**Kick-off: micro digital servo with metal gears**

Our customer is a model-aircraft brand that sells online. Its buyers fly small gliders and build light robot joints. Most of its returns are stripped gears, motors burnt on a jammed control surface, and units damaged in the post. It wants 50,000 a year at a works cost near 8 USD, to sell at about 22 USD.

**Performance at 7.4 V**
- Stall torque 0.118 N m (1.2 kg at 10 mm), and 0.04 N m held for long periods.
- 60° in 0.10 s, unloaded.
- At least 160° of usable travel, and never more than 220°, even if control is lost.
- Play at the output no more than 1.5°.
- Supply 4.8 to 7.4 V, and 8.4 V from a freshly charged pack.
- A stalled servo must protect itself.

**Fit**
- Drops into the usual 20.4 × 8.8 mm opening, held by two 1.6 mm screws 24 mm apart.
- At most 18 mm below the mounting face and 30 mm high overall.
- Takes stock arms: 20-tooth spline, 3.9 mm over the teeth, M2 screw.
- Plugs onto three 0.64 mm square pins at 2.54 mm pitch, plus in the middle. Command pulses are 1 to 2 ms, and wider for full travel. Lead at least 140 mm.
- No more than 7 g without lead and plug.

**Use and delivery**
- Dry weather only; it needn't be waterproof.
- It travels in a padded bag and must work after a 1 m drop in it, with the lead kept tidy.
- On a return, we want to see from outside whether someone has been at the electronics.

The maker is a general small-mechanism firm. It has turning, milling, grinding, gear cutting, presswork, plastics moulding, heat treatment and assembly in house. Regular suppliers cover castings, powder metal, springs, motors, circuit boards, wire and packaging.

## Design

## What the limits leave

The opening sets a case of 20 × 8.4 mm, 8.5 mm over the label. A gear wheel can then be no more than 7 mm across, which leaves a wall of 0.5 to 0.6 mm beside it.

The worst electrical load is a stall on a full pack. The torque asked for would come to 0.118 × 8.4 / 7.4 = 0.134 N m, but the motor below can give more: with 0.9 per mesh, or 0.59 in all, 0.255 × 0.59 × 8.4 / 7.4 = 0.171 N m. I size teeth, pins and stops for that.

## One small motor, geared 411 to 1

A 6 × 10 mm coreless motor runs at 50,000 rpm free and gives 0.62 mN m stalled behind its bridge. Its run-up takes 10 ms of the 0.10 s, so the speed target needs 111 rpm at the output, and the ratio can't pass 450. Five meshes of 11:38, 11:45, 13:42, 11:33 and 10:30 give 411.

- Speed: 50,000 / 411 = 122 rpm, or 730°/s before friction.
- Torque: 0.62 mN m × 411 = 0.255 N m, so 0.118 N m needs an efficiency of 0.46, or 0.86 per mesh.

Wound for 42,000 rpm, the same motor would need 0.108 s for 60°, run-up included. The faster winding has fewer turns of thicker wire: its stall torque rises with the speed, from 0.58 to 0.69 mN m, and its current with the square, from 0.38 to 0.54 A. Bridge and shunt take 10% off both. Torque and speed still have little margin, and a change of ratio helps one at the other's cost.

## Folding the train into 20 mm

| Choice | Alternative | Why it loses |
|---|---|---|
| Gears stacked on three axes | One axis per gear, in a row | The centres add up to 2.94 + 4.2 + 3 × 4.4 = 20.3 mm, more than the case |
| Five meshes | Four of 4.5:1 | A 45-tooth wheel within 7 mm needs module 0.15; its 10-tooth pinion leaves 0.11 mm between root and a 1 mm pin |
| Fine moulded teeth | Module 0.3, which our hobs can cut | 22 teeth fill 7 mm, so 2.2:1 per mesh and eight meshes |
| Motor upright | Motor lying flat | Its first mesh must turn a corner, with teeth that overlap by only 0.25 mm |
| Brushed coreless motor | Brushless | Needs a three-phase bridge; the cost aim favours one H-bridge |
| Potentiometer | Magnetic encoder | The shaft ends 7.4 mm above the board, so the sensor needs its own board or a longer shaft; both cost more |
| Plain output bearing | Ball bearing | The load is modest, and the cost aim decides |
| Nylon case | Aluminium | Twice the density adds about 2 g, for 8 g in all |

The motor stands at one end. Gear 1 runs on pin B, gears 2 and 4 share pin A, and gear 3 runs free on the sensor shaft under the output. Wheels that overlap are at least 0.4 mm apart, which exceeds their end play.

## Teeth, pins and bearings at stall

The last mesh carries 0.171 N m / 3.3 mm = 52 N. Over a 2.4 mm face at module 0.22, with a form factor near 0.3, the root sees 52 / (2.4 × 0.22 × 0.3) = 328 MPa. Hardened, both steels yield above 1,000 MPa and take that easily. Flank pressure is the real limit: I estimate 1,700 MPa at this stall and about 800 MPa at the lasting torque. What the moulded flanks allow isn't settled yet; if less, the face must widen.

Pin A is 1 mm thick and spans 6.28 mm between its seats. The tooth load of 55 N along the line of action bends it by 55 × 1.45 × 4.83 / 6.28 = 61 N mm, or 625 MPa. Hardened bearing steel yields above 1,500 MPa, so the pin holds that.

The output runs in a 4 mm bore at the top, and through the sensor shaft in the deck below. With 17.1 N on a 10 mm arm, the top bore carries up to (55 × 6.6 + 17.1 × 12.2) / 9.8 = 58 N on 4 × 1.45 mm, or 10 MPa. Below, up to 22 N bends the shaft's 1.19 mm end by 22 × 5.4 = 119 N mm, or 720 MPa; the flat's notch must be reckoned in before release, and the end thickened if need be.

The stop lug stands on two output teeth that never mesh. At a mean radius of 2.9 mm it presses with 59 N on about 0.75 mm² of the cover: 79 MPa, acceptable at a stall for glass-filled nylon, which takes some 110 MPa even when moist. The stops are at ±95°, and the controller stays 5° short of each.

## Holding the centres

The first mesh overlaps by 0.25 mm. A moulded centre that is 0.1 mm out would take 40% of it. So the upper two case parts are moulded with undersize cores or short lead-ins, and the seats of each are drilled and reamed in one jig, within 0.02 mm of a datum seat.

The case splits in three because the deck needs access from both sides: gears above, motor and potentiometer below. Corner lugs and pegs align the parts, and two long screws on a diagonal clamp them.

## Reading the output without play

The sensor shaft has a flat at each end. One is pressed into the output's D-hole, 0 to 0.012 mm tight; the other is pushed into the potentiometer's rotor. Drive torque goes straight from the output wheel to the spline, so the press fit sees no more torque than the drag of the potentiometer, the lower bearing and gear 3.

## Pieces at 50,000 a year

| Piece | Material | Process | What it asks of the shape |
|---|---|---|---|
| Three case parts | PA6-GF30 | Injection moulded; seats reamed in the upper two | 0.5° draft, walls near 0.8 mm |
| Gears 1 to 4 | 42CrMo4 | Metal injection moulded, reamed, hardened | Pinion teeth run right up to the wheel, where a hob has no run-out |
| Motor pinion | 42CrMo4, soft | Metal injection moulded, drilled, reamed | A hub for the motor's knurl |
| Output gear | Stainless 420 | Metal injection moulded, drilled, tapped, broached, hardened, ground | Underside cored for even walls |
| Sensor shaft | Stainless 420 | Cold headed, hardened, ground | Flange formed from the wire |
| Control board | FR4, four layers | Etched, placed, reflowed | 17.6 × 6.4 mm, notched for the screws |
| Label, foam pad | PET void film, foam | Die-cut | Flat shapes |

Bought: motor, potentiometer, both gear pins, case screws, plug housing, contacts, wire, epoxy and twist tie.

## Board, wires and lead

The board lies on four ledges, 2 mm above the base. A 1 mm foam pad, squeezed to 0.7 mm under the motor, holds it down. Two motor wires and three potentiometer wires have folded slack, so that the board can lie beside the case for soldering.

The three-core lead leaves through a notch in the base. An epoxy bead bonds its ends and the board to the floor, so a tug doesn't reach the solder alone. A twist tie holds the lead for shipping.

After 1 s of stall the controller throttles the motor to 0.18 A. The winding, 7.4 / 0.54 = 13.7 ohms, then makes 0.18² × 13.7 = 0.44 W.

## Assembly and repair

1. Press both pins into the deck. Fit the motor with its pinion and pad from below.
2. Drop in the sensor shaft, then gears 2, 1, 3 and 4, greased.
3. Press on the output, with an anvil under the shaft. Fit the top cover.
4. Push on the potentiometer at mid travel and bond it.
5. Solder the wires, seat the board, pour the bead, close the case, drive the screws and stick on the label.
6. Fit the plug, store the centre, test, and tie up the lead.

The label crosses the lower seam, so opening the electronics disturbs it. It is of void film, which stays visibly marked once lifted; plain PET film may peel off whole and be stuck back.

The gears can be reached from above without touching it. With the screws out, though, the lower case would hang on the label alone, so the repair notes ask for a strip of tape over the seam on the other flank first.

## Check against the brief

- Opening and screws: met; 20 × 8.5 mm, two holes 24 mm apart.
- Depth and height: met; 16.3 and 27.2 mm.
- Mass: met. My budget was 5.6 g; the pieces add up to about 6.0 g, which leaves 1 g for the board's components, solder and grease.
- Stall torque: to be tested; it needs 0.46 efficiency.
- Lasting torque and stall protection: to be tested for winding heat.
- Speed: to be tested; running up the winding (0.2 g at 2.45 mm radius) takes 1.2 g mm² × 5,240 rad/s / 0.62 mN m = 10 ms, and 60° at 730°/s takes 82 ms, so 60° needs about 0.092 s before friction. Friction may take 8% of the speed, no more.
- Travel: to be tested. The mechanism gives 180° usable and 190° between stops, but the controller's code must use it all; I expect about 120° on pulses of 1 to 2 ms and the rest on wider ones. The stops are sized for stall torque, not yet for an impact at full speed, to which the winding brings 16 mJ at 7.4 V and 21 mJ on a full pack. At 110 MPa the stop takes 0.24 N m, so 16 mJ would need 2 × 16 / 0.24 = 133 mrad, or 7.6°, of give. Steel gears lack that: the stops need a cushion, as more area alone would leave the blow to the teeth and pin A.
- Play: to be tested; about 1° at nominal fits, more at their limits: a centre 0.02 mm too wide adds 0.25°, and the bores add theirs. That sum comes first; past 1.5°, their bands must narrow.
- Supply: to be tested at 4.8 and 8.4 V, with tooth wear at the latter; the bridge is rated 1.8 A against 0.61 A for the stalled motor.
- Arm and plug: met; 20 teeth, 3.9 mm, M2; three sockets at 2.54 mm, plus in the middle.
- Pulses: to be tested with the controller's code.
- Lead: met; some 165 mm.
- Drop: to be tested.
- Signs of opening: to be tested; the label has to come off the seam, and its void film, which costs a little more than plain PET, then stays marked. A trial must show that it does so on the moulded nylon, and that a change of gears with the tape on leaves it unmarked.
- Cost: not costed; quotes must be added up before release. The brushed motor, potentiometer, plain bearings and moulded gears serve it.

Trade-offs I accept: the contact ratio falls to about 1.05 with every seat and bore at its limit. Nothing seals out dust. The potentiometer and the brushes wear.

Still open: no clutch protects the teeth in a crash, and stripped gears are among the main returns. The blow they survive must be worked out, and the customer asked whether it wants a slipping arm.

design.py (build123d, millimetres) builds the pieces and their assembly, and ends with product, the parts list, where each made piece names the folder of its shop programs. Its other words: bodies: what moves as one, the first standing still; joins: how the copies of a body hold; joints: a tree, each at 0 in the pose drawn; flexible: thin and springy; stops: copies that meet at the end of a range; couples: gears, screws, belts and cables; cables: drawn only; order: each copy with the way it comes from, and how far; show: about six seconds of the product at work; in_place: wound, tied or threaded where it sits; yearly: how many are made in a year; spec: the ratings, loads, sizes and flows of such a product; drives: what moves each axis; tools: tool points with their payload; tolerances: datums, sizes and fits that matter, by piece. Part 1 of 2:

FILE: design.py
import math
from collections import namedtuple
from functools import cache

from build123d import *


# Case, with heights from its base
LENGTH, WIDTH, CORNER = 20, 8.4, 0.9
LOWER_SEAM, UPPER_SEAM = 8, 16.3
WALL, DRAFT = 0.8, 0.5  # thinner only beside wheels, motor and bores
EDGE_ROUND, FOOT_BLEND, SEAM_BREAK = 0.2, 0.25, 0.08
NOTCH_WIDTH, NOTCH_HIGH = 4.2, 1.6
NOTCH_DEEP, SHUT_OFF = 2.2, 3  # the notch runs on into the base
LABEL_SIZE, LABEL_CORNER, LABEL_THICK, LABEL_Z = (16, 10.2), 1.2, 0.1, 10.8

# Top cover, with heights from the upper seam
ROOF, TURRET_TOP, BEVEL = 4.7, 7.7, 0.9
EAR_SPAN, EAR_THICK, EAR_HOLE, EAR_PITCH = 27.8, 0.8, 1.9, 24
TURRET_D, LOBE_D, LOBE_BLEND = 8.8, 4.8, 0.6
PAD_D, PAD_HIGH, DIMPLE_D, DIMPLE_DEEP = 2.6, 0.2, 1.4, 0.1
BOSS_D, BOSS_HIGH, BOSS_ROUND = 2.3, 1.3, 0.6
RECESS_X, RECESS_SIZE, RECESS_CORNER, RECESS_DEEP = -5.9, (4.8, 7), 0.5, 0.25
CEILING, LOW_CEILING = ROOF - WALL, ROOF - WALL - RECESS_DEEP
WHEEL_ROOM, PINION_ROOM, HUB_ROOM, TURRET_BORE = 7.2, 3.3, 4.8, 4

# Two case screws on a diagonal, and the lugs and pegs in the other two corners that locate the three case parts
SCREW_D, SCREW_LENGTH, SCREW_PITCH = 1, 18, 0.3
SCREW_HEAD_D, SCREW_HEAD_HIGH, HEAD_RECESS_D, HEAD_RECESS_DEEP = 1.8, 0.55, 2.1, 0.7
SCREW_CROSS, SCREW_THREAD = (1.1, 0.3, 0.35), 4  # cross recess PH000, and the length of the thread
SCREW_INSET = 1.2
SCREW_X, SCREW_Y = LENGTH / 2 - SCREW_INSET, WIDTH / 2 - SCREW_INSET
SCREWS = [(-SCREW_X, -SCREW_Y), (SCREW_X, SCREW_Y)]
COLUMN_D, SCREW_CLEAR, SCREW_PILOT, PILOT_DEEP = 2.4, 1.1, 0.8, 3.2
LUG_HIGH, LUG_REACH, LUG_CHAMFER, LUG_PLAY = 2.4, 3.2, 0.3, 0.06  # the lugs enter the cover before the pins and the journal do
PEG_HIGH, PEG_REACH = 0.8, 1.8

# Gear train, 411 : 1, involute teeth of 20 degrees with fully rounded roots; pinions are shifted out and their wheels in
# The teeth are finer than the shop's hobs, so each gear is one metal injection moulding
Gear = namedtuple("Gear", "module teeth shift thinned addendum dedendum angle", defaults=[0.005, 1, 1.3, 20])  # thinned: mm off the teeth, for backlash
MOTOR_PINION, WHEEL_1 = Gear(0.12, 11, 0.4, dedendum=1.5), Gear(0.12, 38, -0.4, 0.02, addendum=1.1, dedendum=1.4)
PINION_1, WHEEL_2 = Gear(0.15, 11, 0.4), Gear(0.15, 45, -0.4, 0.02)
PINION_2, WHEEL_3 = Gear(0.16, 13, 0.35), Gear(0.16, 42, -0.35, 0.02)
PINION_3, WHEEL_4 = Gear(0.2, 11, 0.4), Gear(0.2, 33, -0.4, 0.015)
PINION_4, OUTPUT_WHEEL = Gear(0.22, 10, 0.42), Gear(0.22, 30, -0.42, 0.01)


def centres(pinion, wheel):
    return pinion.module * (pinion.teeth + wheel.teeth) / 2


def tip_d(gear):
    return gear.module * (gear.teeth + 2 * gear.addendum + 2 * gear.shift)


OUTPUT_X = 5.4
PIN_A_X = OUTPUT_X - centres(PINION_4, OUTPUT_WHEEL)
PIN_B_X = PIN_A_X - centres(PINION_1, WHEEL_2)
MOTOR_X = PIN_B_X - centres(MOTOR_PINION, WHEEL_1)

# Deck and gear stack, with heights from the upper seam
DECK_TOP, DECK_UNDER = -2.2, -3
RUN_FIT, JOURNAL_FIT, PRESS_FIT = 0.01, 0.02, 0.01  # on the diameter; with the thinned teeth they leave the output 1 degree of play
BORE_BAND = 0.016  # of the gears' bores, gauged after hardening
FOOT_PLAY, HEAD_PLAY, LEAD_IN = 0.03, 0.15, 0.1  # under each gear, between a stack and the cover, and at edges that enter
WHEEL_GAP = 0.4  # between wheels that lie over each other, more than their end play
PIN_A_D, PIN_A_LENGTH, PIN_A_Z, PIN_A_BOSS = 1, 9.8, -2.9, 2.4
PIN_B_D, PIN_B_LENGTH, PIN_B_Z, PIN_B_BOSS, PIN_B_PRESS = 0.6, 7.5, -2.35, 2, 0.005
SOCKET_SPARE = 0.12
KEEPER_FROM, KEEPER_WIDTH = 1, 1.6  # a rib of the cover beside pin B keeps gear 1 down
SPINDLE_BORE, DECK_BORE = 1.2, 1.6  # of gear 3 and of the deck, on the sensor shaft
Cluster = namedtuple("Cluster", "x z wheel face pinion length bore driven_from drives_toward")  # a double gear; z is its wheel's flat side
GEAR_2 = Cluster(PIN_A_X, -1.1, WHEEL_2, 0.6, PINION_2, 2.07, PIN_A_D + RUN_FIT, 180, 0)
GEAR_3 = Cluster(OUTPUT_X, GEAR_2.z + GEAR_2.face + WHEEL_GAP, WHEEL_3, 0.7, PINION_3, 2.5, SPINDLE_BORE, 180, 180)
GEAR_4 = Cluster(PIN_A_X, GEAR_3.z + GEAR_3.face + WHEEL_GAP, WHEEL_4, 1.1, PINION_4, 4, PIN_A_D + RUN_FIT, 0, 0)
GEAR_1 = Cluster(PIN_B_X, 0.5, WHEEL_1, 0.6, PINION_1, 1.7, PIN_B_D + RUN_FIT, 180, 0)  # its pinion points down
MOTOR_PINION_Z, MOTOR_PINION_LENGTH, MOTOR_PINION_FACE = -2.2, 3, 1.2
PINION_HUB_D, PINION_BORE, PINION_GRIP = 1.8, 0.8, 1.3  # the motor's shaft ends in the hub, under solid teeth

# Output gear
SPLINE, SPLINE_D, SPLINE_TIP, SPLINE_CHAMFER = Gear(0.19, 20, 0.2, angle=30), 3.9, 10.9, 0.3  # 20-tooth micro servo spline
SPLINE_FOOT, SPLINE_RUN_OUT = TURRET_TOP + 0.2, 0.5
ARM_THREAD, ARM_PITCH, ARM_COUNTERSINK = 2, 0.4, 2.3  # M2, for the arm's screw
ARM_THREAD_DEEP, ARM_DRILL_DEEP = 3, 5.4
OUTPUT_Z, OUTPUT_FACE = GEAR_4.z + GEAR_4.face + WHEEL_GAP, 2.4
OUTPUT_LENGTH = SPLINE_TIP - OUTPUT_Z
HUB_D, HUB_HIGH, JOURNAL_D = 4.5, 1.1, TURRET_BORE - JOURNAL_FIT  # the hub's shoulder takes a pull on the arm
CORING_DS, CORING_DEEP = (2.4, 4.7), 1.6  # a groove in the wheel's underside keeps its walls even
STOP_WIDTH, STOP_REACH, STOP_HIGH = 1, 3.4, 1
TRAVEL = 95  # degrees to each stop
GEAR_CEILING = GEAR_4.z + GEAR_4.length + HEAD_PLAY
TURRET_CEILING = OUTPUT_Z + OUTPUT_FACE + HUB_HIGH + HEAD_PLAY  # the turret's bore is a full ring from here up

# Motor and potentiometer, which hang under the deck
MOTOR_D, MOTOR_LENGTH, MOTOR_NOSE_D, MOTOR_NOSE_HIGH, MOTOR_SHAFT_D = 6, 10, 2.2, 0.5, 0.8
MOTOR_KNURL_D = 0.82  # over the straight knurl that grips the pinion
MOTOR_END_Z = UPPER_SEAM + DECK_UNDER - MOTOR_LENGTH  # from the base
CAN_SHEET, MAGNET_D, MAGNET_END, BRUSH_CAP, BRUSH_ROOM = 0.3, 4.4, -7.2, 1.8, 1
COIL_D, COIL_THICK, COIL_TOP, COIL_END, COMMUTATOR_D, COMMUTATOR_END = 5.2, 0.3, -0.8, -7.9, 1.4, -9.1
TAG_SIZE, TAG_ANGLE, TAG_HIGH = (1, 0.5, 0.2), 27, 1  # two solder tags in the side of the brush cap
POT_Z, POT_D, POT_HIGH, POT_TAB_WIDTH, POT_TAB_REACH, POT_POCKET, POT_LEDGE = -3.9, 6.2, 2.4, 3.6, 4, 1.2, 0.5
POT_PIN_X, POT_PIN_PITCH, POT_PIN_SIZE, POT_PIN_LENGTH = -3.4, 1.2, (0.2, 0.6), 1
POT_ROTOR_D, POT_WIPER_D, POT_WIPER_THICK, POT_FLOAT = 2.8, 4.6, 0.8, 0.2
POT_PUSH_FIT, POT_FUNNEL = 0.02, 0.2  # the rotor's D-hole is this much smaller than the shaft
GLUE_GAP = 0.08

# Sensor shaft: its flange stands on the deck and takes a push on the arm, and gear 3 runs between its shoulder and the output
# A flat at each end, both toward the stop lug, clocks the potentiometer to the output
SHAFT_D, SPINDLE_D = DECK_BORE - RUN_FIT, SPINDLE_BORE - RUN_FIT
FLANGE_D, FLANGE_Z, FLANGE_THICK, SHAFT_BOSS = 2.6, -1.9, 0.4, 3.2
SHAFT_Z, SHAFT_GRIP, SHAFT_TAPER = POT_Z - POT_HIGH, 1.8, 0.35
SHAFT_LENGTH = OUTPUT_Z + SHAFT_GRIP - SHAFT_Z
POT_FLAT, OUTPUT_FLAT = 0.55, 0.4  # from the axis
OUTPUT_FLAT_LENGTH = SHAFT_GRIP - LEAD_IN  # the flat ends inside the output's lead-in, which seats on it and so sets gear 3's end play
D_HOLE_BAND, SPINDLE_BAND = [-0.002, 0.006], [-0.004, 0]  # of the output's D-hole and the shaft's end in it, over round and flat alike, gauged after hardening

# Seats of the gear train: the shop's moulds don't hold centres for teeth this fine, so each case part has its seats drilled and reamed in one jig
SEAT_PLACE = 0.02  # from one datum seat: pin B's in the deck, pin A's in the cover
Seat = namedtuple("Seat", "x z d end cored", defaults=[0])  # from its mouth at z to its end; those that are cored go right through
DECK_SEATS = [Seat(OUTPUT_X, FLANGE_Z, DECK_BORE, POT_Z, 1.2), Seat(PIN_A_X, GEAR_2.z - FOOT_PLAY, PIN_A_D - PRESS_FIT, PIN_A_Z),
              Seat(PIN_B_X, GEAR_1.z - GEAR_1.length - FOOT_PLAY, PIN_B_D - PIN_B_PRESS, PIN_B_Z), Seat(MOTOR_X, DECK_UNDER, MOTOR_NOSE_D + RUN_FIT, DECK_TOP, 1.8)]
COVER_SEATS = [Seat(OUTPUT_X, TURRET_CEILING, TURRET_BORE, TURRET_TOP, 3.5), Seat(PIN_A_X, GEAR_CEILING, PIN_A_D - PRESS_FIT, PIN_A_Z + PIN_A_LENGTH + SOCKET_SPARE),
               Seat(PIN_B_X, LOW_CEILING, PIN_B_D + RUN_FIT, PIN_B_Z + PIN_B_LENGTH + SOCKET_SPARE)]

# Control board, with heights from the base
BOARD_LENGTH, BOARD_WIDTH, BOARD_THICK, BOARD_Z = 17.6, 6.4, 0.6, 2
BOARD_NOTCH, BOARD_ROUND = (1.3, 1.5), 0.5
LEDGE_XS, LEDGE_Y = (-6.9, 6.2), 2.7
MOTOR_HOLES = [(-3.6, side * 2.2) for side in (-1, 1)]
POT_HOLES = [(3.2, side * 1.3) for side in (-1, 0, 1)]
LEAD_PADS = [(7.1, side * 1.2 - 0.4) for side in (-1, 0, 1)]
WIRE_D, WIRE_HOLE, WIRE_BEND = 0.4, 0.6, 1.3
MOTOR_FOLD, POT_FOLDS = 4, (5.6, 0.4)  # x at which the slack of the inner wires turns back
BEAD_SIZE, BEAD_ROUND, BEAD_AT = (2.4, 3.6, BOARD_Z - WALL), 0.4, (7.2, -0.4, BOARD_Z)  # adhesive over the lead's ends, which bonds them and the board to the case's floor
FOAM_SIZE, FOAM_CORNER, FOAM_THICK, FOAM_X = (3.4, 3.4), 0.5, 1, -5.9  # its free thickness: squeezed under the motor, it presses the board on all four ledges

# Plug, JR type: three sockets at 2.54 mm pitch for 0.64 mm square pins
PLUG_LENGTH, PLUG_WIDTH, PLUG_THICK, PLUG_PITCH = 14, 7.8, 2.6, 2.54
PLUG_NOSE, PLUG_STEP, PLUG_CHAMFER = 8.7, 0.15, 0.4
PLUG_MOUTH, PLUG_ENTRY, PLUG_FRONT = 1.7, 0.9, 0.8
WINDOW_FROM, LATCH_TIP, LATCH_ROOT, WINDOW_WIDTH, LATCH_WIDTH = 3.8, 5.4, 9, 2, 1.4
CONTACT_ROOM, CONTACT_SIZE, CONTACT_SHEET, CRIMP_END, LATCH_PLAY = 1.7, 1.5, 0.2, 11.5, 0.05
PLUG_PLACE = Pos(24.3, -3.3, 4.7) * Rot(Z=103) * Rot(Y=3) * Rot(X=51)

# Lead, some 165 long, folded into a hank: points on its red core, each with the way to the black one
CORE_D, CORE_SIDES = 0.8, (1, 0, -1)
HANK = [((9.6, -0.5, 1), (0, -1, 0)), ((12.8, -1.2, 0.5), (0.1, -1, 0)), ((15, -0.3, 0.8), (0.5, -0.8, 0.3)), ((16.6, 1.2, 1.2), (0.6, -0.6, 0.6)),
        ((18.1, 3.4, 1.3), (0.5, -0.3, 0.9)), ((19.3, 7, 1.9), (-0.1, -0.1, 1)), ((19, 11.5, 2.7), (-0.2, -0.1, 1)), ((18.5, 16.6, 3.9), (-0.2, -0.1, 1)),
        ((15.7, 23.2, 5.5), (-0.3, -0.3, 0.9)), ((12.8, 29.3, 6.6), (-0.3, -0.3, 0.9)), ((12, 34.3, 7.5), (-0.2, -0.3, 0.9)), ((14.5, 36.3, 8.5), (-0.2, -0.3, 0.9)),
        ((18, 34.5, 8.8), (-0.3, -0.3, 0.9)), ((18.7, 28.5, 7.7), (-0.2, -0.3, 0.9)), ((19, 23.7, 6.1), (-0.2, -0.3, 0.9)), ((20.9, 17.6, 4.4), (-0.2, -0.1, 1)),
        ((23.9, 10.4, 5.5), (-0.1, 0.1, 1)), ((27.7, 2.8, 7.2), (0, 0.2, 1)), ((26.9, -0.5, 8.1), (0.1, 0.1, 1)), ((24, -0.1, 8.5), (0.1, 0, 1)),
        ((22.5, 4, 8.5), (0, 0.1, 1)), ((22.2, 10.2, 6.7), (-0.1, 0.3, 1)), ((19.3, 16.9, 4.1), (-0.2, -0.1, 1)), ((16.6, 23.4, 5.7), (-0.3, -0.3, 0.9)),
        ((13.7, 29.1, 6.8), (-0.3, -0.3, 0.9)), ((13, 33.5, 7.5), (-0.2, -0.3, 0.9)), ((14.8, 35.4, 8.3), (-0.2, -0.3, 0.9)), ((17.2, 33.7, 8.6), (-0.3, -0.3, 0.9)),
        ((17.7, 28.1, 7.5), (-0.2, -0.3, 0.9)), ((18, 23.7, 5.9), (-0.2, -0.3, 0.9)), ((20.1, 17.3, 4.2), (-0.2, -0.1, 1))]

# Twist tie: two turns round the hank, and its ends as rows of x, y, z and width
TIE_AT, TIE_ALONG, TIE_ACROSS = (19.7, 17.1, 4.2), (-0.35, 0.93, 0), (0.93, 0.35, 0.2)
TIE_ROOM, TIE_CORNER, TIE_TURN, TIE_THICK = (3.9, 3.2), 0.9, 1.3, 0.25
TIE_FACING = (0.5, -0.8, 0.3)
TIE_ENDS = [[(2.4, -0.2, -0.8, 1.1), (2.3, 0.4, 0.5, 1.1), (2.5, 1.7, 2.1, 0.8), (2.8, 3.4, 3.7, 0.8), (3.5, 5.7, 5, 1.6), (4.2, 8.3, 6.4, 1.4), (4.4, 10.5, 7.9, 1.2), (4.4, 12.6, 9.3, 1.5)],
            [(2.2, -0.6, -0.7, 0.7), (3.1, -1.4, -1.2, 0.8), (4.4, -2, -1.4, 1.7), (6.3, -2.4, -1.4, 3), (7.9, -2.8, -1.3, 3.2), (9.3, -2.9, -1.2, 2.4)],
            [(9.6, -3.1, -1.9, 1.8), (9.7, -2.6, -0.1, 2.9), (9.2, -2.4, 2.1, 2.9), (8.4, -2.5, 4.2, 2.6)]]

UP = (Align.CENTER, Align.CENTER, Align.MIN)
DOWN = (Align.CENTER, Align.CENTER, Align.MAX)
SLOPE = math.tan(math.radians(DRAFT))


def level(z):
    return Plane.XY.offset(z)


def edges_at(part, z):
    return [e for e in part.edges() if e.bounding_box().size.Z < 1e-4 and abs(e.center().Z - z) < 1e-4]


def foot_of(part):
    """The edges round whatever stands on the part's base plate."""
    return part.faces().filter_by(Plane.XY).sort_by(Axis.Z)[1].inner_wires()[0].edges()


def case_plan(z=0, inset=0):
    with BuildSketch(level(z)) as plan:
        RectangleRounded(LENGTH - 2 * inset, WIDTH - 2 * inset, max(CORNER - inset, 0.3))
    return plan.sketch


def screw_corners(d, z=0):
    """A circle round each screw, run out to the case's corner."""
    with BuildSketch(level(z)) as corners:
        for x, y in SCREWS:
            with Locations((x + math.copysign(d, x), y + math.copysign(d, y))):
                RectangleRounded(3 * d, 3 * d, d / 2)
    return corners.sketch


def room_plan(z=0, inset=WALL):
    """The inside of the case, between its two screw columns."""
    with BuildSketch(level(z)) as plan:
        add(case_plan(0, inset))
        add(screw_corners(COLUMN_D), mode=Mode.SUBTRACT)
    return plan.sketch


def free_corners(reach, z=0):
    """A square at each of the two corners that have no screw."""
    with BuildSketch(level(z)) as corners:
        with Locations(*[(math.copysign(LENGTH / 2, x), math.copysign(WIDTH / 2, -y)) for x, y in SCREWS]):
            Rectangle(2 * reach, 2 * reach)
    return corners.sketch


def stop_plan(z):
    """What the output gear's hub and lug sweep between the two stops."""
    with BuildSketch(level(z)) as plan:
        Circle(WHEEL_ROOM / 2)
        with BuildSketch(mode=Mode.SUBTRACT):
            apex = -STOP_WIDTH / 2 / math.sin(math.radians(TRAVEL))
            x, y = WHEEL_ROOM * math.cos(math.radians(TRAVEL)), WHEEL_ROOM * math.sin(math.radians(TRAVEL))
            Polygon((apex, 0), (apex + x, y), (-WHEEL_ROOM, y), (-WHEEL_ROOM, -y), (apex + x, -y), align=None)
        Circle(HUB_ROOM / 2)
    return plan.sketch.moved(Pos(OUTPUT_X, 0))


def d_plan(d, flat, z=0):
    """A round with one flat, toward +X."""
    with BuildSketch(level(z)) as plan:
        Circle(d / 2)
        with Locations((flat, 0)):
            Rectangle(d, d, align=(Align.MIN, Align.CENTER), mode=Mode.SUBTRACT)
    return plan.sketch


def drill_point(d):
    return d / 2 / math.tan(math.radians(59))


def turned(profile):
    """A half section of (radius, height), to be revolved about Z."""
    with BuildSketch(Plane.XZ) as section:
        Polygon(*profile, align=None)
    return section.sketch


def seat_hole(seat, moulded=False):
    """As finished: a through bore, or a socket that ends in the drill's point. As moulded: its lead-in, and the smaller bore of one that goes through."""
    r, way = seat.d / 2, math.copysign(1, seat.end - seat.z)
    if moulded:
        core = seat.cored / 2 or r - LEAD_IN
        neck = seat.z + way * (r + LEAD_IN - core)
        wall = [(r + LEAD_IN, seat.z), (core, neck), *([(core, seat.end), (0, seat.end)] if seat.cored else [(0, neck)])]
    else:
        wall = [(r, seat.z), (r, seat.end), (0, seat.end + (0 if seat.cored else way * drill_point(seat.d)))]
    with BuildPart() as hole:
        revolve(turned([(0, seat.z), *wall]), Axis.Z)
    return hole.part.moved(Pos(seat.x, 0))


def roof_boss(z):
    """The boss over pin B, blended into the level z on which it stands."""
    with BuildPart() as boss:
        with BuildSketch(level(z)):
            Circle(BOSS_D / 2 + 2 * SLOPE * (ROOF - z))
        extrude(amount=ROOF + BOSS_HIGH - z, taper=2 * DRAFT)
        fillet(edges_at(boss, ROOF + BOSS_HIGH), BOSS_ROUND)
        with Locations((0, 0, z)):
            Cylinder(BOSS_D / 2 + 2 * EDGE_ROUND, EDGE_ROUND, align=DOWN)
        fillet(foot_of(boss), EDGE_ROUND)
    return boss.part.moved(Pos(PIN_B_X, 0))


def with_seats(moulding, seats):
    with BuildPart() as part:
        add(moulding)
        add([seat_hole(seat) for seat in seats], mode=Mode.SUBTRACT)
    return part.part


def make_top_cover():
    return with_seats(cover_moulding(), COVER_SEATS)


def make_middle_case():
    return with_seats(middle_moulding(), DECK_SEATS)


@cache
def cover_moulding():
    with BuildPart() as cover:
        # Body and turret, which runs flush into both flanks
        with BuildPart(mode=Mode.PRIVATE) as turret:
            for x, d in ((OUTPUT_X, TURRET_D), (PIN_A_X, LOBE_D)):
                with BuildSketch(level(ROOF)):
                    with Locations((x, 0)):
                        Circle(d / 2)
                extrude(amount=TURRET_TOP - ROOF, taper=DRAFT)
            fillet([e for e in turret.edges() if e.bounding_box().size.Z > 1 and abs(e.center().Y) > 1], LOBE_BLEND)
            Box(EAR_SPAN, 2 * WIDTH, ROOF, align=UP)
            fillet(foot_of(turret), FOOT_BLEND)
        extrude(case_plan(), TURRET_TOP, taper=DRAFT)
        add(turret.part, mode=Mode.INTERSECT)
        fillet(edges_at(cover, TURRET_TOP), EDGE_ROUND)
        fillet(ShapeList(edges_at(cover, ROOF)).filter_by(GeomType.LINE), EDGE_ROUND)
        with BuildSketch(Plane.XZ):
            with Locations((-LENGTH / 2, ROOF)):
                RegularPolygon(BEVEL, 4)
        extrude(amount=WIDTH, both=True, mode=Mode.SUBTRACT)
        # Ears, blended into the end walls
        with BuildPart() as ears:
            with BuildSketch():
                SlotOverall(EAR_SPAN, WIDTH)
            extrude(amount=EAR_THICK, taper=DRAFT)
            fillet(edges_at(ears, EAR_THICK), EDGE_ROUND)
        with BuildPart() as roots:
            extrude(case_plan(), 2 * EAR_THICK, taper=DRAFT)
            Box(EAR_SPAN, 2 * WIDTH, EAR_THICK, align=UP)
            fillet(foot_of(roots), FOOT_BLEND)
            with BuildSketch():
                Rectangle(LENGTH + 3 * FOOT_BLEND, WIDTH - 3 * EDGE_ROUND)
            extrude(amount=2 * EAR_THICK, taper=SHUT_OFF, mode=Mode.INTERSECT)
        with GridLocations(EAR_PITCH, 0, 2, 1):
            Cylinder(EAR_HOLE / 2, EAR_THICK, align=UP, mode=Mode.SUBTRACT)
        # Recess in the roof, boss over pin B, dimpled pad over pin A
        with BuildSketch(level(ROOF)):
            with Locations((RECESS_X, 0)):
                RectangleRounded(*RECESS_SIZE, RECESS_CORNER)
        extrude(amount=-RECESS_DEEP, taper=10, mode=Mode.SUBTRACT)
        add(roof_boss(ROOF - RECESS_DEEP))
        with Locations((PIN_A_X, 0, TURRET_TOP)):
            Cone(PAD_D / 2, PAD_D / 2 - PAD_HIGH, PAD_HIGH, align=UP)
        with Locations((PIN_A_X, 0, TURRET_TOP + PAD_HIGH)):
            Cone(DIMPLE_D / 2 - 2 * DIMPLE_DEEP, DIMPLE_D / 2, DIMPLE_DEEP, align=DOWN, mode=Mode.SUBTRACT)
        # Gear room, with the flanks relieved for the wheels
        with BuildPart(mode=Mode.SUBTRACT):
            extrude(room_plan(), CEILING, taper=DRAFT)
            with Locations((PIN_B_X + BOSS_D / 2, 0, LOW_CEILING)):
                Box(LENGTH, WIDTH, ROOF, align=(Align.MAX, Align.CENTER, Align.MIN), mode=Mode.SUBTRACT)
            with BuildSketch(level(LOW_CEILING)):
                with Locations((PIN_B_X - KEEPER_FROM - WALL / 2, 0)):
                    RectangleRounded(WALL, KEEPER_WIDTH, EDGE_ROUND)
            extrude(amount=GEAR_1.z + HEAD_PLAY - LOW_CEILING, taper=DRAFT, mode=Mode.SUBTRACT)
            for x, top in ((PIN_A_X, LOW_CEILING), (OUTPUT_X, GEAR_CEILING)):
                with Locations((x, 0)):
                    Cone(WHEEL_ROOM / 2, WHEEL_ROOM / 2 - top * SLOPE, top, align=UP)
            with BuildSketch(level(CEILING)):
                with Locations(((PIN_A_X + OUTPUT_X) / 2, 0)):
                    SlotCenterToCenter(OUTPUT_X - PIN_A_X, PINION_ROOM)
            extrude(amount=GEAR_CEILING - CEILING)
            with BuildPart():
                extrude(stop_plan(CEILING), TURRET_CEILING - CEILING)
                with Locations((OUTPUT_X, 0)):
                    Cone(WHEEL_ROOM / 2, WHEEL_ROOM / 2 - TURRET_CEILING * SLOPE, TURRET_CEILING, align=UP, mode=Mode.INTERSECT)
        # The seats as moulded, and pilot holes for the screws
        add([seat_hole(seat, moulded=True) for seat in COVER_SEATS], mode=Mode.SUBTRACT)
        with Locations(*SCREWS):
            Cylinder(SCREW_PILOT / 2, PILOT_DEEP, align=UP, mode=Mode.SUBTRACT)
            Cone(SCREW_D / 2 + LEAD_IN / 2, SCREW_PILOT / 2, SCREW_PITCH / 2, align=UP, mode=Mode.SUBTRACT)
    return cover.part


def pot_plan(z, gap=0):
    with BuildSketch(level(z)) as plan:
        Circle(POT_D / 2 + gap)
        Rectangle(POT_TAB_REACH + gap, POT_TAB_WIDTH + 2 * gap, align=(Align.MAX, Align.CENTER))
    return plan.sketch


@cache
def middle_moulding():
    rim = LOWER_SEAM - UPPER_SEAM
    deep = DECK_UNDER - rim
    with BuildPart() as case:
        extrude(case_plan(rim), -rim, taper=DRAFT)
        chamfer(edges_at(case, rim) + edges_at(case, 0), SEAM_BREAK)
        # Tray for the gears, with its flanks relieved for the wheels, and two corner lugs that enter the cover
        with BuildSketch(level(DECK_TOP), mode=Mode.PRIVATE) as reliefs:
            with Locations((PIN_A_X, 0), (OUTPUT_X, 0)):
                Circle(WHEEL_ROOM / 2)
        extrude(room_plan(DECK_TOP, WALL + LUG_PLAY), -DECK_TOP, mode=Mode.SUBTRACT)
        extrude(reliefs.sketch, -DECK_TOP, mode=Mode.SUBTRACT)
        with BuildSketch(mode=Mode.PRIVATE) as lugs:
            add(case_plan(0, WALL + LUG_PLAY))
            add(free_corners(LUG_REACH), mode=Mode.INTERSECT)
            with Locations((MOTOR_X, 0)):
                RectangleRounded(LENGTH + 2 * MOTOR_X - 4 * WALL, WIDTH - 4 * WALL, EDGE_ROUND, mode=Mode.SUBTRACT)
            with Locations((OUTPUT_X, 0)):
                Circle(WHEEL_ROOM / 2 + LUG_PLAY, mode=Mode.SUBTRACT)
        extrude(lugs.sketch, DECK_TOP)
        with BuildPart():
            extrude(lugs.sketch, LUG_HIGH)
            with BuildPart(mode=Mode.INTERSECT) as cover_room:
                extrude(case_plan(0, WALL + LUG_PLAY), LUG_HIGH, taper=DRAFT)
                chamfer(edges_at(cover_room, LUG_HIGH), LUG_CHAMFER - LUG_PLAY)
        # Bosses on which the sensor shaft and gears 2 and 1 stand
        for seat, d in zip(DECK_SEATS, (SHAFT_BOSS, PIN_A_BOSS, PIN_B_BOSS)):
            with Locations((seat.x, 0, DECK_TOP)):
                Cone(d / 2 + (seat.z - DECK_TOP) * SLOPE, d / 2, seat.z - DECK_TOP, align=UP)
        # Room under the deck, beside the motor's holder, with a keyed pocket for the potentiometer
        with BuildSketch(level(rim), mode=Mode.PRIVATE) as room:
            add(room_plan())
            add(free_corners(PEG_REACH), mode=Mode.SUBTRACT)
            with Locations((MOTOR_X, 0)):
                Circle(MOTOR_D / 2 + WALL, mode=Mode.SUBTRACT)
                with Locations((MOTOR_D / 2 - 0.5, 0)):
                    Rectangle(2 * MOTOR_D, WIDTH, align=(Align.MAX, Align.CENTER), mode=Mode.SUBTRACT)
        with BuildPart(mode=Mode.SUBTRACT):
            extrude(room.sketch, deep, taper=DRAFT)
            with Locations((OUTPUT_X - POT_D / 2, 0, DECK_UNDER)):
                Box(LENGTH, WIDTH, DECK_UNDER - POT_Z + POT_POCKET, align=(Align.MIN, Align.CENTER, Align.MAX), mode=Mode.SUBTRACT)
        extrude(pot_plan(POT_Z, GLUE_GAP).moved(Pos(OUTPUT_X, 0)), -POT_POCKET, mode=Mode.SUBTRACT)
        # Under the deck, a boss for pin A's socket, and a groove that frees the sensor shaft's bearing
        with BuildSketch(level(POT_Z)):
            with Locations(((PIN_A_X + OUTPUT_X) / 2, 0)):
                SlotCenterToCenter(OUTPUT_X - PIN_A_X, PIN_A_BOSS)
        extrude(amount=DECK_UNDER - POT_Z)
        with BuildSketch(level(POT_Z)):
            with Locations((OUTPUT_X, 0)):
                Circle(POT_D / 2 - POT_LEDGE)
                Circle(SHAFT_BOSS / 2, mode=Mode.SUBTRACT)
        extrude(amount=DECK_UNDER - POT_Z, mode=Mode.SUBTRACT)
        with Locations((MOTOR_X, 0, rim)):
            Cone(MOTOR_D / 2 + GLUE_GAP + deep * SLOPE, MOTOR_D / 2 + GLUE_GAP, deep, align=UP, mode=Mode.SUBTRACT)
            Cone(MOTOR_D / 2 + GLUE_GAP + 1.5 * LEAD_IN, MOTOR_D / 2 + GLUE_GAP, 4 * LEAD_IN, align=UP, mode=Mode.SUBTRACT)
        # Two corner pegs that enter the lower case
        with BuildSketch(level(rim)):
            add(case_plan(0, WALL + LUG_PLAY))
            add(free_corners(PEG_REACH), mode=Mode.INTERSECT)
        extrude(amount=-PEG_HIGH)
        chamfer(edges_at(case, rim - PEG_HIGH), 1.5 * LEAD_IN)
        # The seats as moulded, and holes for the screws
        add([seat_hole(seat, moulded=True) for seat in DECK_SEATS], mode=Mode.SUBTRACT)
        with Locations(*[(x, y, rim) for x, y in SCREWS]):
            Cylinder(SCREW_CLEAR / 2, -rim, align=UP, mode=Mode.SUBTRACT)
    return case.part


def notch():
    """The lead's way out, through the edge between the base and the end wall."""
    with BuildPart() as way:
        with BuildSketch():
            with Locations((LENGTH / 2, 0)):
                Rectangle(2 * NOTCH_DEEP, NOTCH_WIDTH)
        extrude(amount=NOTCH_HIGH, taper=SHUT_OFF)
    return way.part


@cache
def make_lower_case():
    with BuildPart() as case:
        extrude(case_plan(LOWER_SEAM), -LOWER_SEAM, taper=DRAFT)
        fillet(edges_at(case, 0), EDGE_ROUND)
        chamfer(edges_at(case, LOWER_SEAM), SEAM_BREAK)
        # Room, with a foot round each screw column and ledges for the board
        with BuildPart(mode=Mode.SUBTRACT):
            extrude(room_plan(LOWER_SEAM), WALL - LOWER_SEAM, taper=DRAFT)
            extrude(screw_corners(COLUMN_D + WALL), HEAD_RECESS_DEEP + WALL, mode=Mode.SUBTRACT)
        with BuildSketch(level(WALL)):
            with Locations(*[(x, side * (LEDGE_Y + WALL / 2)) for x in LEDGE_XS for side in (-1, 1)]):
                Rectangle(WALL, WALL)
        extrude(amount=BOARD_Z - WALL, taper=DRAFT)
        seat = MOTOR_END_Z - 0.3
        with Locations((MOTOR_X, 0, seat)):  # one column is hollowed for the motor
            Cone(MOTOR_D / 2 + LEAD_IN, MOTOR_D / 2 + LEAD_IN + (LOWER_SEAM - seat) * SLOPE, LOWER_SEAM - seat, align=UP, mode=Mode.SUBTRACT)
        add(notch(), mode=Mode.SUBTRACT)
        # Screw holes, with their heads sunk into the corners
        extrude(screw_corners(HEAD_RECESS_D), HEAD_RECESS_DEEP, mode=Mode.SUBTRACT)
        with Locations(*SCREWS):
            Cylinder(SCREW_CLEAR / 2, LOWER_SEAM, align=UP, mode=Mode.SUBTRACT)
    return case.part


def tooth_gaps(gear, z=0, tooth_at=0):
    """The gaps between involute teeth, each with one round for its root; one tooth points to the angle tooth_at."""
    m, angle = gear.module, math.radians(gear.angle)
    pitch_r = m * gear.teeth / 2
    base_r, root_r, out_r = pitch_r * math.cos(angle), pitch_r - m * (gear.dedendum - gear.shift), tip_d(gear) / 2 + m / 20
    thick = m * (math.pi / 2 + 2 * gear.shift * math.tan(angle)) - gear.thinned

    def pressure(r):
        return math.acos(base_r / max(r, base_r))

    def flank(r, side):
        turn = side * (math.pi / gear.teeth - thick / 2 / pitch_r - math.tan(angle) + angle + math.tan(pressure(r)) - pressure(r))
        return r * math.cos(turn), r * math.sin(turn)

    def floor(r):
        """The lowest point of the round that touches both flanks at r."""
        x, y = flank(r, 1)
        lean = math.atan2(y, x) + pressure(r)
        return x - y * (1 - math.sin(lean)) / math.cos(lean)

    form_r = root_r
    for _ in range(30):
        form_r += root_r - floor(form_r)
    start = max(base_r, form_r)
    radii = [start + (out_r - start) * (k / 4) ** 2 for k in range(5)]
    with BuildSketch(mode=Mode.PRIVATE) as gap:
        with BuildLine():
            for side in (-1, 1):
                ThreePointArc(*[flank(r, side) for r in radii[:3]])
                ThreePointArc(*[flank(r, side) for r in radii[2:]])
                if form_r < base_r:
                    Line(flank(form_r, side), flank(base_r, side))
            ThreePointArc(flank(form_r, -1), (root_r, 0), flank(form_r, 1))
            Polyline(flank(out_r, -1), (out_r + m, 0), flank(out_r, 1))
        make_face()
    with BuildSketch(level(z)) as gaps:
        with PolarLocations(0, gear.teeth, start_angle=tooth_at + 180 / gear.teeth):
            add(gap.sketch)
    return gaps.sketch


def double_gear(gear, cored=0):
    """Its wheel on z = 0, and a lead-in at each end of its bore. As moulded, the bore is cored smaller and has only the pinion's lead-in."""
    bore, mouth, rim, tip, top = (cored or gear.bore) / 2, gear.bore / 2 + LEAD_IN, tip_d(gear.wheel) / 2, tip_d(gear.pinion) / 2, gear.length
    entry = [(bore, 0)] if cored else [(bore, LEAD_IN), (mouth, 0)]
    with BuildPart() as part:
        revolve(turned([*entry, (rim, 0), (rim, gear.face), (tip, gear.face), (tip, top - LEAD_IN), (tip - LEAD_IN, top), (mouth, top), (bore, top - mouth + bore)]), Axis.Z)
        extrude(tooth_gaps(gear.wheel, 0, gear.driven_from + 180 / gear.wheel.teeth), gear.face, mode=Mode.SUBTRACT)
        extrude(tooth_gaps(gear.pinion, gear.face, gear.drives_toward), top - gear.face, mode=Mode.SUBTRACT)
    return part.part


def make_gear_1():
    return double_gear(GEAR_1)


def make_gear_2():
    return double_gear(GEAR_2)


def make_gear_3():
    return double_gear(GEAR_3)


def make_gear_4():
    return double_gear(GEAR_4)


def make_motor_pinion():
    bore, hub, tip, top = PINION_BORE / 2, PINION_HUB_D / 2, tip_d(MOTOR_PINION) / 2, MOTOR_PINION_LENGTH
    step = top - MOTOR_PINION_FACE
    with BuildPart() as part:
        revolve(turned([(bore, LEAD_IN), (bore + LEAD_IN, 0), (hub, 0), (hub, step), (tip, step), (tip, top - LEAD_IN), (tip - LEAD_IN, top), (0, top),
                        (0, PINION_GRIP + drill_point(PINION_BORE)), (bore, PINION_GRIP)]), Axis.Z)
        extrude(tooth_gaps(MOTOR_PINION, step), MOTOR_PINION_FACE, mode=Mode.SUBTRACT)
    return part.part


def output_blank(journal_d=JOURNAL_D):
    """Wheel, hub, journal, spline and lug, without the holes."""
    top, tip, hub, journal, spline = OUTPUT_LENGTH, tip_d(OUTPUT_WHEEL) / 2, HUB_D / 2, journal_d / 2, SPLINE_D / 2
    shoulder, foot = OUTPUT_FACE + HUB_HIGH, SPLINE_FOOT - OUTPUT_Z
    with BuildPart() as part:
        revolve(turned([(0, 0), (tip, 0), (tip, OUTPUT_FACE), (hub, OUTPUT_FACE), (hub, shoulder), (journal, shoulder), (journal, foot - 2 * LEAD_IN), (spline, foot),
                        (spline, top - SPLINE_CHAMFER), (spline - SPLINE_CHAMFER, top), (0, top)]), Axis.Z)
        extrude(tooth_gaps(OUTPUT_WHEEL, 0, 180 / OUTPUT_WHEEL.teeth), OUTPUT_FACE, mode=Mode.SUBTRACT)
        with BuildPart(mode=Mode.SUBTRACT):  # the spline's grooves, which run out above the turret
            extrude(tooth_gaps(SPLINE, foot), top - foot)
            with Locations((0, 0, foot)):
                Cone(spline + LEAD_IN / 2, spline - SPLINE_CHAMFER, SPLINE_RUN_OUT, align=UP, mode=Mode.SUBTRACT)
        with Locations((ARM_THREAD / 2, 0)):  # the lug that meets the stops stands on two teeth that never mesh
            Box(STOP_REACH - ARM_THREAD / 2, STOP_WIDTH, OUTPUT_FACE + STOP_HIGH, align=(Align.MIN, Align.CENTER, Align.MIN))
        inner, outer, lean = CORING_DS[0] / 2, CORING_DS[1] / 2, 2 * SLOPE * CORING_DEEP
        with BuildPart(mode=Mode.SUBTRACT) as coring:
            revolve(turned([(inner, 0), (outer, 0), (outer - lean, CORING_DEEP), (inner + lean, CORING_DEEP)]), Axis.Z)
            fillet(edges_at(coring, CORING_DEEP), EDGE_ROUND)
    return part.part


def shaft_seat_plan(stock=0):
    """The output's D-hole, a press fit on the sensor shaft."""
    return d_plan(SPINDLE_D - PRESS_FIT - 2 * stock, OUTPUT_FLAT - PRESS_FIT / 2 - stock)


@cache
def make_output_gear():
    top, thread, core, mouth = OUTPUT_LENGTH, ARM_THREAD / 2, (ARM_THREAD - ARM_PITCH) / 2, SPINDLE_D / 2 + LEAD_IN
    with BuildPart() as part:
        add(output_blank())
        revolve(turned([(0, top), (ARM_COUNTERSINK / 2, top), (thread, top - ARM_COUNTERSINK / 2 + thread), (thread, top - ARM_THREAD_DEEP), (core, top - ARM_THREAD_DEEP),
                        (core, top - ARM_DRILL_DEEP + drill_point(2 * core)), (0, top - ARM_DRILL_DEEP)]), Axis.Z, mode=Mode.SUBTRACT)
        extrude(shaft_seat_plan(), top, mode=Mode.SUBTRACT)
        Cone(mouth, 0, mouth, align=UP, mode=Mode.SUBTRACT)
    return part.part


def shaft_profile(stock=0):
    """The sensor shaft's half section, from the potentiometer's end; each end tapers to under its flat."""
    body, spindle, flange, top = SHAFT_D / 2 + stock, SPINDLE_D / 2 + stock, FLANGE_D / 2, SHAFT_LENGTH
    deck, shoulder = FLANGE_Z - SHAFT_Z, GEAR_3.z - FOOT_PLAY - SHAFT_Z
    return [(0, 0), (POT_FLAT - LEAD_IN / 2, 0), (body, SHAFT_TAPER), (body, deck), (flange, deck), (flange, deck + FLANGE_THICK), (body, deck + FLANGE_THICK),
            (body, shoulder), (spindle, shoulder), (spindle, top - SHAFT_TAPER), (OUTPUT_FLAT - LEAD_IN / 2, top), (0, top)]


def make_sensor_shaft():
    with BuildPart() as shaft:
        revolve(turned(shaft_profile()), Axis.Z)
        for flat, z, length in ((POT_FLAT, 0, POT_HIGH), (OUTPUT_FLAT, SHAFT_LENGTH - OUTPUT_FLAT_LENGTH, OUTPUT_FLAT_LENGTH)):
            with Locations((flat, 0, z)):
                Box(SHAFT_D, SHAFT_D, length, align=(Align.MIN, Align.CENTER, Align.MIN), mode=Mode.SUBTRACT)
    return shaft.part


def dowel(d, length):
    with BuildPart() as pin:
        Cylinder(d / 2, length, align=UP)
        chamfer(pin.edges().filter_by(GeomType.CIRCLE), d / 10)
    return pin.part


def make_gear_pin_a():
    return dowel(PIN_A_D, PIN_A_LENGTH)


def make_gear_pin_b():
    return dowel(PIN_B_D, PIN_B_LENGTH)


@cache
def make_case_screw():
    with BuildPart() as screw:
        Cylinder(SCREW_HEAD_D / 2, SCREW_HEAD_HIGH, align=UP)
        fillet(edges_at(screw, SCREW_HEAD_HIGH), 0.3)
        Cylinder(SCREW_D / 2, SCREW_LENGTH, align=DOWN)
        chamfer(edges_at(screw, -SCREW_LENGTH), 0.15)
        with Locations((0, 0, SCREW_HEAD_HIGH)):
            with PolarLocations(0, 2, angular_range=180):
                Box(*SCREW_CROSS, align=DOWN, mode=Mode.SUBTRACT)
    return screw.part


def make_motor_can():
    """The motor's fixed part, hanging from its front face: can, magnet, sleeve bearings, and brush cap with its solder tags."""
    can, bearing, end = MOTOR_D / 2, (MOTOR_SHAFT_D + RUN_FIT) / 2, -MOTOR_LENGTH
    cap = end + BRUSH_CAP
    with BuildPart() as motor:
        revolve(turned([(bearing, MOTOR_NOSE_HIGH), (MOTOR_NOSE_D / 2, MOTOR_NOSE_HIGH), (MOTOR_NOSE_D / 2, 0), (can - EDGE_ROUND, 0), (can, -EDGE_ROUND), (can, end), (0, end),
                        (0, cap - BRUSH_ROOM), (BRUSH_ROOM, cap - BRUSH_ROOM), (BRUSH_ROOM, cap), (can - CAN_SHEET, cap), (can - CAN_SHEET, -CAN_SHEET),
                        (MAGNET_D / 2, -CAN_SHEET), (MAGNET_D / 2, MAGNET_END), (bearing, MAGNET_END)]), Axis.Z)
        with Locations((0, 0, end + TAG_HIGH)):
            with PolarLocations(can, 2, -TAG_ANGLE, 2 * TAG_ANGLE, endpoint=True):
                Box(*TAG_SIZE)
    return motor.part


def make_motor_rotor():
    """The ironless winding, a cup round the magnet, with its shaft and commutator."""
    shaft, knurl, seat = MOTOR_SHAFT_D / 2, MOTOR_KNURL_D / 2, MOTOR_PINION_Z - DECK_UNDER
    top, coil, floor = seat + PINION_GRIP, COIL_D / 2, MAGNET_END - LEAD_IN
    with BuildPart() as rotor:
        revolve(turned([(0, top), (knurl - LEAD_IN, top), (knurl, top - LEAD_IN), (knurl, seat), (shaft, seat), (shaft, floor), (coil - COIL_THICK, floor), (coil - COIL_THICK, COIL_TOP),
                        (coil, COIL_TOP), (coil, COIL_END), (COMMUTATOR_D / 2, COIL_END), (COMMUTATOR_D / 2, COMMUTATOR_END), (0, COMMUTATOR_END)]), Axis.Z)
    return rotor.part


def make_potentiometer():
    with BuildPart() as pot:
        extrude(pot_plan(0), -POT_HIGH)
        Hole(POT_ROTOR_D / 2 + 0.03)
        with Locations((0, 0, -POT_HIGH / 2)):
            Cylinder(POT_WIPER_D / 2 + 0.1, POT_WIPER_THICK + 2 * POT_FLOAT, mode=Mode.SUBTRACT)
        with Locations((POT_PIN_X, 0, -POT_HIGH)):
            with GridLocations(0, POT_PIN_PITCH, 1, 3):
                Box(*POT_PIN_SIZE, POT_PIN_LENGTH, align=DOWN)
    return pot.part


def make_potentiometer_rotor():
    with BuildPart() as rotor:
        with Locations((0, 0, -POT_HIGH / 2)):
            Cylinder(POT_ROTOR_D / 2, POT_HIGH - 2 * POT_FLOAT)
            Cylinder(POT_WIPER_D / 2, POT_WIPER_THICK)
        extrude(d_plan(SHAFT_D - POT_PUSH_FIT, POT_FLAT - POT_PUSH_FIT / 2), -POT_HIGH, mode=Mode.SUBTRACT)
        with Locations((0, 0, -POT_FLOAT)):
            Cone(0, SHAFT_D / 2 + POT_FUNNEL, SHAFT_D / 2 + POT_FUNNEL, align=DOWN, mode=Mode.SUBTRACT)
    return rotor.part


def board_plan():
    with BuildSketch() as plan:
        Rectangle(BOARD_LENGTH, BOARD_WIDTH)
        with Locations(*[(math.copysign(BOARD_LENGTH / 2, x), math.copysign(BOARD_WIDTH / 2, y)) for x, y in SCREWS]):
            Rectangle(2 * BOARD_NOTCH[0], 2 * BOARD_NOTCH[1], mode=Mode.SUBTRACT)
        fillet(plan.vertices(), BOARD_ROUND)
    return plan.sketch


def make_control_board():
    with BuildPart() as board:
        extrude(board_plan(), BOARD_THICK)
        with Locations(*MOTOR_HOLES, *POT_HOLES):
            Hole(WIRE_HOLE / 2)
    return board.part


def make_foam_pad():
    with BuildPart() as pad:
        with BuildSketch():
            RectangleRounded(*FOAM_SIZE, FOAM_CORNER)
        extrude(amount=FOAM_THICK)
    return pad.part


def core_points(side, pad):
    """From its pad under the board, through the notch and the hank, to its contact; side is 1 for black and -1 for white."""
    return [Vector(*pad, BOARD_Z - CORE_D / 2), *[Vector(p) + Vector(way).normalized() * side * CORE_D for p, way in HANK],
            *[(PLUG_PLACE * Pos(x, side * PLUG_PITCH, 0)).position for x in (PLUG_LENGTH + 0.2, CRIMP_END - 1)]]


def make_lead_bead():
    with BuildPart() as bead:
        Box(*BEAD_SIZE, align=DOWN)
        fillet(bead.edges().filter_by(Axis.Z), BEAD_ROUND)
        for side, pad in zip(CORE_SIDES, LEAD_PADS):
            start, notch_at = core_points(side, pad)[:2]
            with BuildSketch(Plane(start - Vector(BEAD_AT), z_dir=notch_at - start)):
                Circle(CORE_D / 2)
            extrude(amount=BEAD_SIZE[0], mode=Mode.SUBTRACT)
    return bead.part


def make_label():
    with BuildPart() as label:
        with BuildSketch():
            RectangleRounded(*LABEL_SIZE, LABEL_CORNER)
        extrude(amount=LABEL_THICK)
    return label.part


def make_plug_housing():
    """Along +X from its mouth, with the latches on +Z."""
    with BuildPart() as plug:
        Box(PLUG_NOSE, PLUG_WIDTH, PLUG_THICK, align=(Align.MIN, Align.CENTER, Align.CENTER))
        chamfer(plug.edges().filter_by(Axis.X).group_by(Axis.Z)[0], PLUG_CHAMFER)
        with Locations((PLUG_NOSE, 0)):
            Box(PLUG_LENGTH - PLUG_NOSE, PLUG_WIDTH + 2 * PLUG_STEP, PLUG_THICK, align=(Align.MIN, Align.CENTER, Align.CENTER))
        for y in (-PLUG_PITCH, 0, PLUG_PITCH):
            with BuildSketch(Plane.YZ):
                with Locations((y, 0)):
                    Rectangle(PLUG_MOUTH, PLUG_MOUTH)
            extrude(amount=(PLUG_MOUTH - PLUG_ENTRY) / 2, taper=45, mode=Mode.SUBTRACT)
            for start, size in ((0, PLUG_ENTRY), (PLUG_FRONT, CONTACT_ROOM)):
                with Locations((start, y)):
                    Box(PLUG_LENGTH, size, size, align=(Align.MIN, Align.CENTER, Align.CENTER), mode=Mode.SUBTRACT)
            with BuildSketch():
                with Locations((WINDOW_FROM, y)):
                    Rectangle(LATCH_ROOT - WINDOW_FROM, WINDOW_WIDTH, align=(Align.MIN, Align.CENTER))
                with Locations((LATCH_TIP, y)):
                    Rectangle(PLUG_LENGTH, LATCH_WIDTH, align=(Align.MIN, Align.CENTER), mode=Mode.SUBTRACT)
            extrude(amount=PLUG_THICK, mode=Mode.SUBTRACT)
            with BuildSketch(Plane.XZ.offset(-y)):  # the latch's barb
                Polygon((LATCH_TIP, CONTACT_ROOM / 2), (LATCH_TIP, CONTACT_SIZE / 2 - 0.3), (LATCH_TIP + 1.5, CONTACT_ROOM / 2), align=None)
            extrude(amount=LATCH_WIDTH / 2, both=True)
    return plug.part


@cache
def make_socket_contact():
    """In the housing's coordinates: a box for the pin, and an open channel with the crimp."""
    inside = CONTACT_SIZE - 2 * CONTACT_SHEET
    with BuildPart() as contact:
        with BuildSketch(Plane.YZ.offset(PLUG_FRONT)):
            Rectangle(CONTACT_SIZE, CONTACT_SIZE)
            Rectangle(inside, inside, mode=Mode.SUBTRACT)
        extrude(amount=CRIMP_END - PLUG_FRONT)
        with Locations((LATCH_TIP - LATCH_PLAY, 0)):
            Box(LATCH_ROOT - LATCH_TIP, CONTACT_SIZE, CONTACT_SIZE, align=(Align.MIN, Align.CENTER, Align.MIN), mode=Mode.SUBTRACT)
    return contact.part


def make_twist_tie():
    with BuildPart() as tie:
        for turn, thick in ((-TIE_TURN, TIE_THICK), (0, 1.5 * TIE_THICK)):
            with BuildSketch(Plane((0, 0, 0), x_dir=TIE_ACROSS, z_dir=TIE_ALONG).offset(turn)):
                RectangleRounded(TIE_ROOM[0] + 2 * thick, TIE_ROOM[1] + 2 * thick, TIE_CORNER + thick)
                RectangleRounded(*TIE_ROOM, TIE_CORNER, mode=Mode.SUBTRACT)
            extrude(amount=TIE_TURN)
        for rows in TIE_ENDS:
            points = [Vector(row[:3]) for row in rows]
            for point, way, row in zip(points, headings(points), rows):
                with BuildSketch(Plane(point, x_dir=way.cross(Vector(TIE_FACING)), z_dir=way)):
                    Ellipse(row[3] / 2, TIE_THICK)
            loft()
    return tie.part


def headings(points):
    """The direction of a smooth line at each of its points."""
    steps = [(b - a).normalized() for a, b in zip(points, points[1:])]
    return [(a + b).normalized() for a, b in zip(steps[:1] + steps, steps + steps[-1:])]


def cable(d, colour, points, ways):
    return {"d": d, "finish": colour + " plastic", "through": [["case", [round(v, 2) for v in p], [round(v, 2) for v in w]] for p, w in zip(points, ways)]}


def lead_core(colour, side, pad):
    points = core_points(side, pad)
    ways = headings(points)
    return cable(CORE_D, colour, points, ways[:-2] + 2 * ways[-1:])


def fold(x, y, z, along, rising):
    """Half a turn of an inner wire, which arrives along X at height z: its points, each with its direction."""
    return [((x, y, z), (along, 0, 0)), ((x + along * WIRE_BEND, y, z + rising * WIRE_BEND), (0, 0, rising)), ((x, y, z + 2 * rising * WIRE_BEND), (-along, 0, 0))]


def inner_wire(colour, run, hole):
    """Along its run, and from the run's last level down into its hole in the board."""
    (_, _, z), (along, _, _) = run[-1]
    x, y = hole
    run = [*run, ((x - along * WIRE_BEND, y, z), (along, 0, 0)), ((x, y, z - WIRE_BEND), (0, 0, -1)), ((x, y, BOARD_Z + BOARD_THICK / 2), (0, 0, -1))]
    return cable(WIRE_D, colour, *zip(*run))

def motor_wire(colour, side, hole):
    """Some 22 long: from its tag, out beside the potentiometer's wires and back."""
    z, reach = MOTOR_END_Z + TAG_HIGH, (MOTOR_D + TAG_SIZE[0]) / 2
    way = Vector(1, 0, 0).rotate(Axis.Z, side * TAG_ANGLE)
    return inner_wire(colour, [(Vector(MOTOR_X, 0, z) + way * reach, way), ((0, hole[1], z), (1, 0, 0)), *fold(MOTOR_FOLD, hole[1], z, 1, 1)], hole)


def pot_wire(colour, side, hole):
    """Some 21 long: from the end of its pin, folded twice."""
    z = UPPER_SEAM + POT_Z - POT_HIGH - POT_PIN_LENGTH + WIRE_D / 2
    start = (OUTPUT_X + POT_PIN_X + POT_PIN_SIZE[0] / 2, side * POT_PIN_PITCH, z)
    return inner_wire(colour, [(start, (1, 0, 0)), *fold(POT_FOLDS[0], hole[1], z, 1, -1), *fold(POT_FOLDS[1], hole[1], z - 2 * WIRE_BEND, -1, -1)], hole)


def seat_bands(seats, datum):
    """A case part's seats are placed from its upper seam, the datum seat, and the line from there to the output's seat."""
    wall = {seat: [seat.x, seat.d / 2, (seat.z + 3 * seat.end) / 4] for seat in seats}
    return {"datums": [[PIN_B_X, (WIDTH - WALL) / 2, 0], wall[datum], wall[seats[0]]],
            "features": [{"at": wall[seat], "d": seat.d, "position": 2 * SEAT_PLACE} for seat in seats if seat != datum]}


def in_gearbox(x, z):
    return Location((x, 0, UPPER_SEAM + z))


if __name__ == "__main__":
    assembly = Compound(children=[
        Location((0, 0, 0)) * make_lower_case(),  # Lower case-1
        in_gearbox(0, 0) * make_middle_case(),  # Middle case-1
        in_gearbox(0, 0) * make_top_cover(),  # Top cover-1
        *[Location((x, y, HEAD_RECESS_DEEP), (180, 0, 0)) * make_case_screw() for x, y in SCREWS],  # Case screw
        Location((0, -WIDTH / 2, LABEL_Z), (90, 0, 0)) * make_label(),  # Label-1
        in_gearbox(MOTOR_X, DECK_UNDER) * make_motor_can(),  # Motor can-1
        in_gearbox(MOTOR_X, DECK_UNDER) * make_motor_rotor(),  # Motor rotor-1
        in_gearbox(MOTOR_X, MOTOR_PINION_Z) * make_motor_pinion(),  # Motor pinion-1
        in_gearbox(PIN_A_X, PIN_A_Z) * make_gear_pin_a(),  # Gear pin A-1
        in_gearbox(PIN_B_X, PIN_B_Z) * make_gear_pin_b(),  # Gear pin B-1
        in_gearbox(GEAR_1.x, GEAR_1.z) * Rot(X=180) * make_gear_1(),  # Gear 1-1
        in_gearbox(GEAR_2.x, GEAR_2.z) * make_gear_2(),  # Gear 2-1
        in_gearbox(GEAR_3.x, GEAR_3.z) * make_gear_3(),  # Gear 3-1
        in_gearbox(GEAR_4.x, GEAR_4.z) * make_gear_4(),  # Gear 4-1
        in_gearbox(OUTPUT_X, OUTPUT_Z) * make_output_gear(),  # Output gear-1
        in_gearbox(OUTPUT_X, SHAFT_Z) * make_sensor_shaft(),  # Sensor shaft-1
        in_gearbox(OUTPUT_X, POT_Z) * make_potentiometer(),  # Potentiometer-1
        in_gearbox(OUTPUT_X, POT_Z) * make_potentiometer_rotor(),  # Potentiometer rotor-1
        Location((0, 0, BOARD_Z)) * make_control_board(),  # Control board-1
        Location((FOAM_X, 0, MOTOR_END_Z - FOAM_THICK)) * make_foam_pad(),  # Foam pad-1
        Location(BEAD_AT) * make_lead_bead(),  # Lead bead-1
        PLUG_PLACE * make_plug_housing(),  # Plug housing-1
        *[PLUG_PLACE * Pos(0, side * PLUG_PITCH, 0) * make_socket_contact() for side in CORE_SIDES],  # Socket contact
        Location(TIE_AT) * make_twist_tie(),  # Twist tie-1
    ])

CASE_STUFF = {"material": "PA6-GF30", "finish": "#262826 plastic"}
MOTOR = "coreless DC motor 6 x 10 mm, 7.4 V, 50000 rpm, 0.69 mN m and 0.54 A stalled, with a knurled 0.8 shaft"
POT = "servo potentiometer 5k linear, 6.2 mm, push-fit rotor for a 1.6 D-shaft, 220 degrees"
MESHES = [("gear 4", "Gear 4-1", PINION_4, "output", "Output gear-1", OUTPUT_WHEEL), ("gear 3", "Gear 3-1", PINION_3, "gear 4", "Gear 4-1", WHEEL_4),
          ("gear 2", "Gear 2-1", PINION_2, "gear 3", "Gear 3-1", WHEEL_3), ("gear 1", "Gear 1-1", PINION_1, "gear 2", "Gear 2-1", WHEEL_2),
          ("rotor", "Motor pinion-1", MOTOR_PINION, "gear 1", "Gear 1-1", WHEEL_1)]
CLUSTERS = {1: GEAR_1, 2: GEAR_2, 3: GEAR_3, 4: GEAR_4}
ABOVE, BELOW = [0, 0, 1], [0, 0, -1]
PLUG_REAR = list((PLUG_PLACE * Pos(1, 0, 0)).position - PLUG_PLACE.position)

product = {
    "name": "JX micro digital metal-gear servo",
    "yearly": 50000,
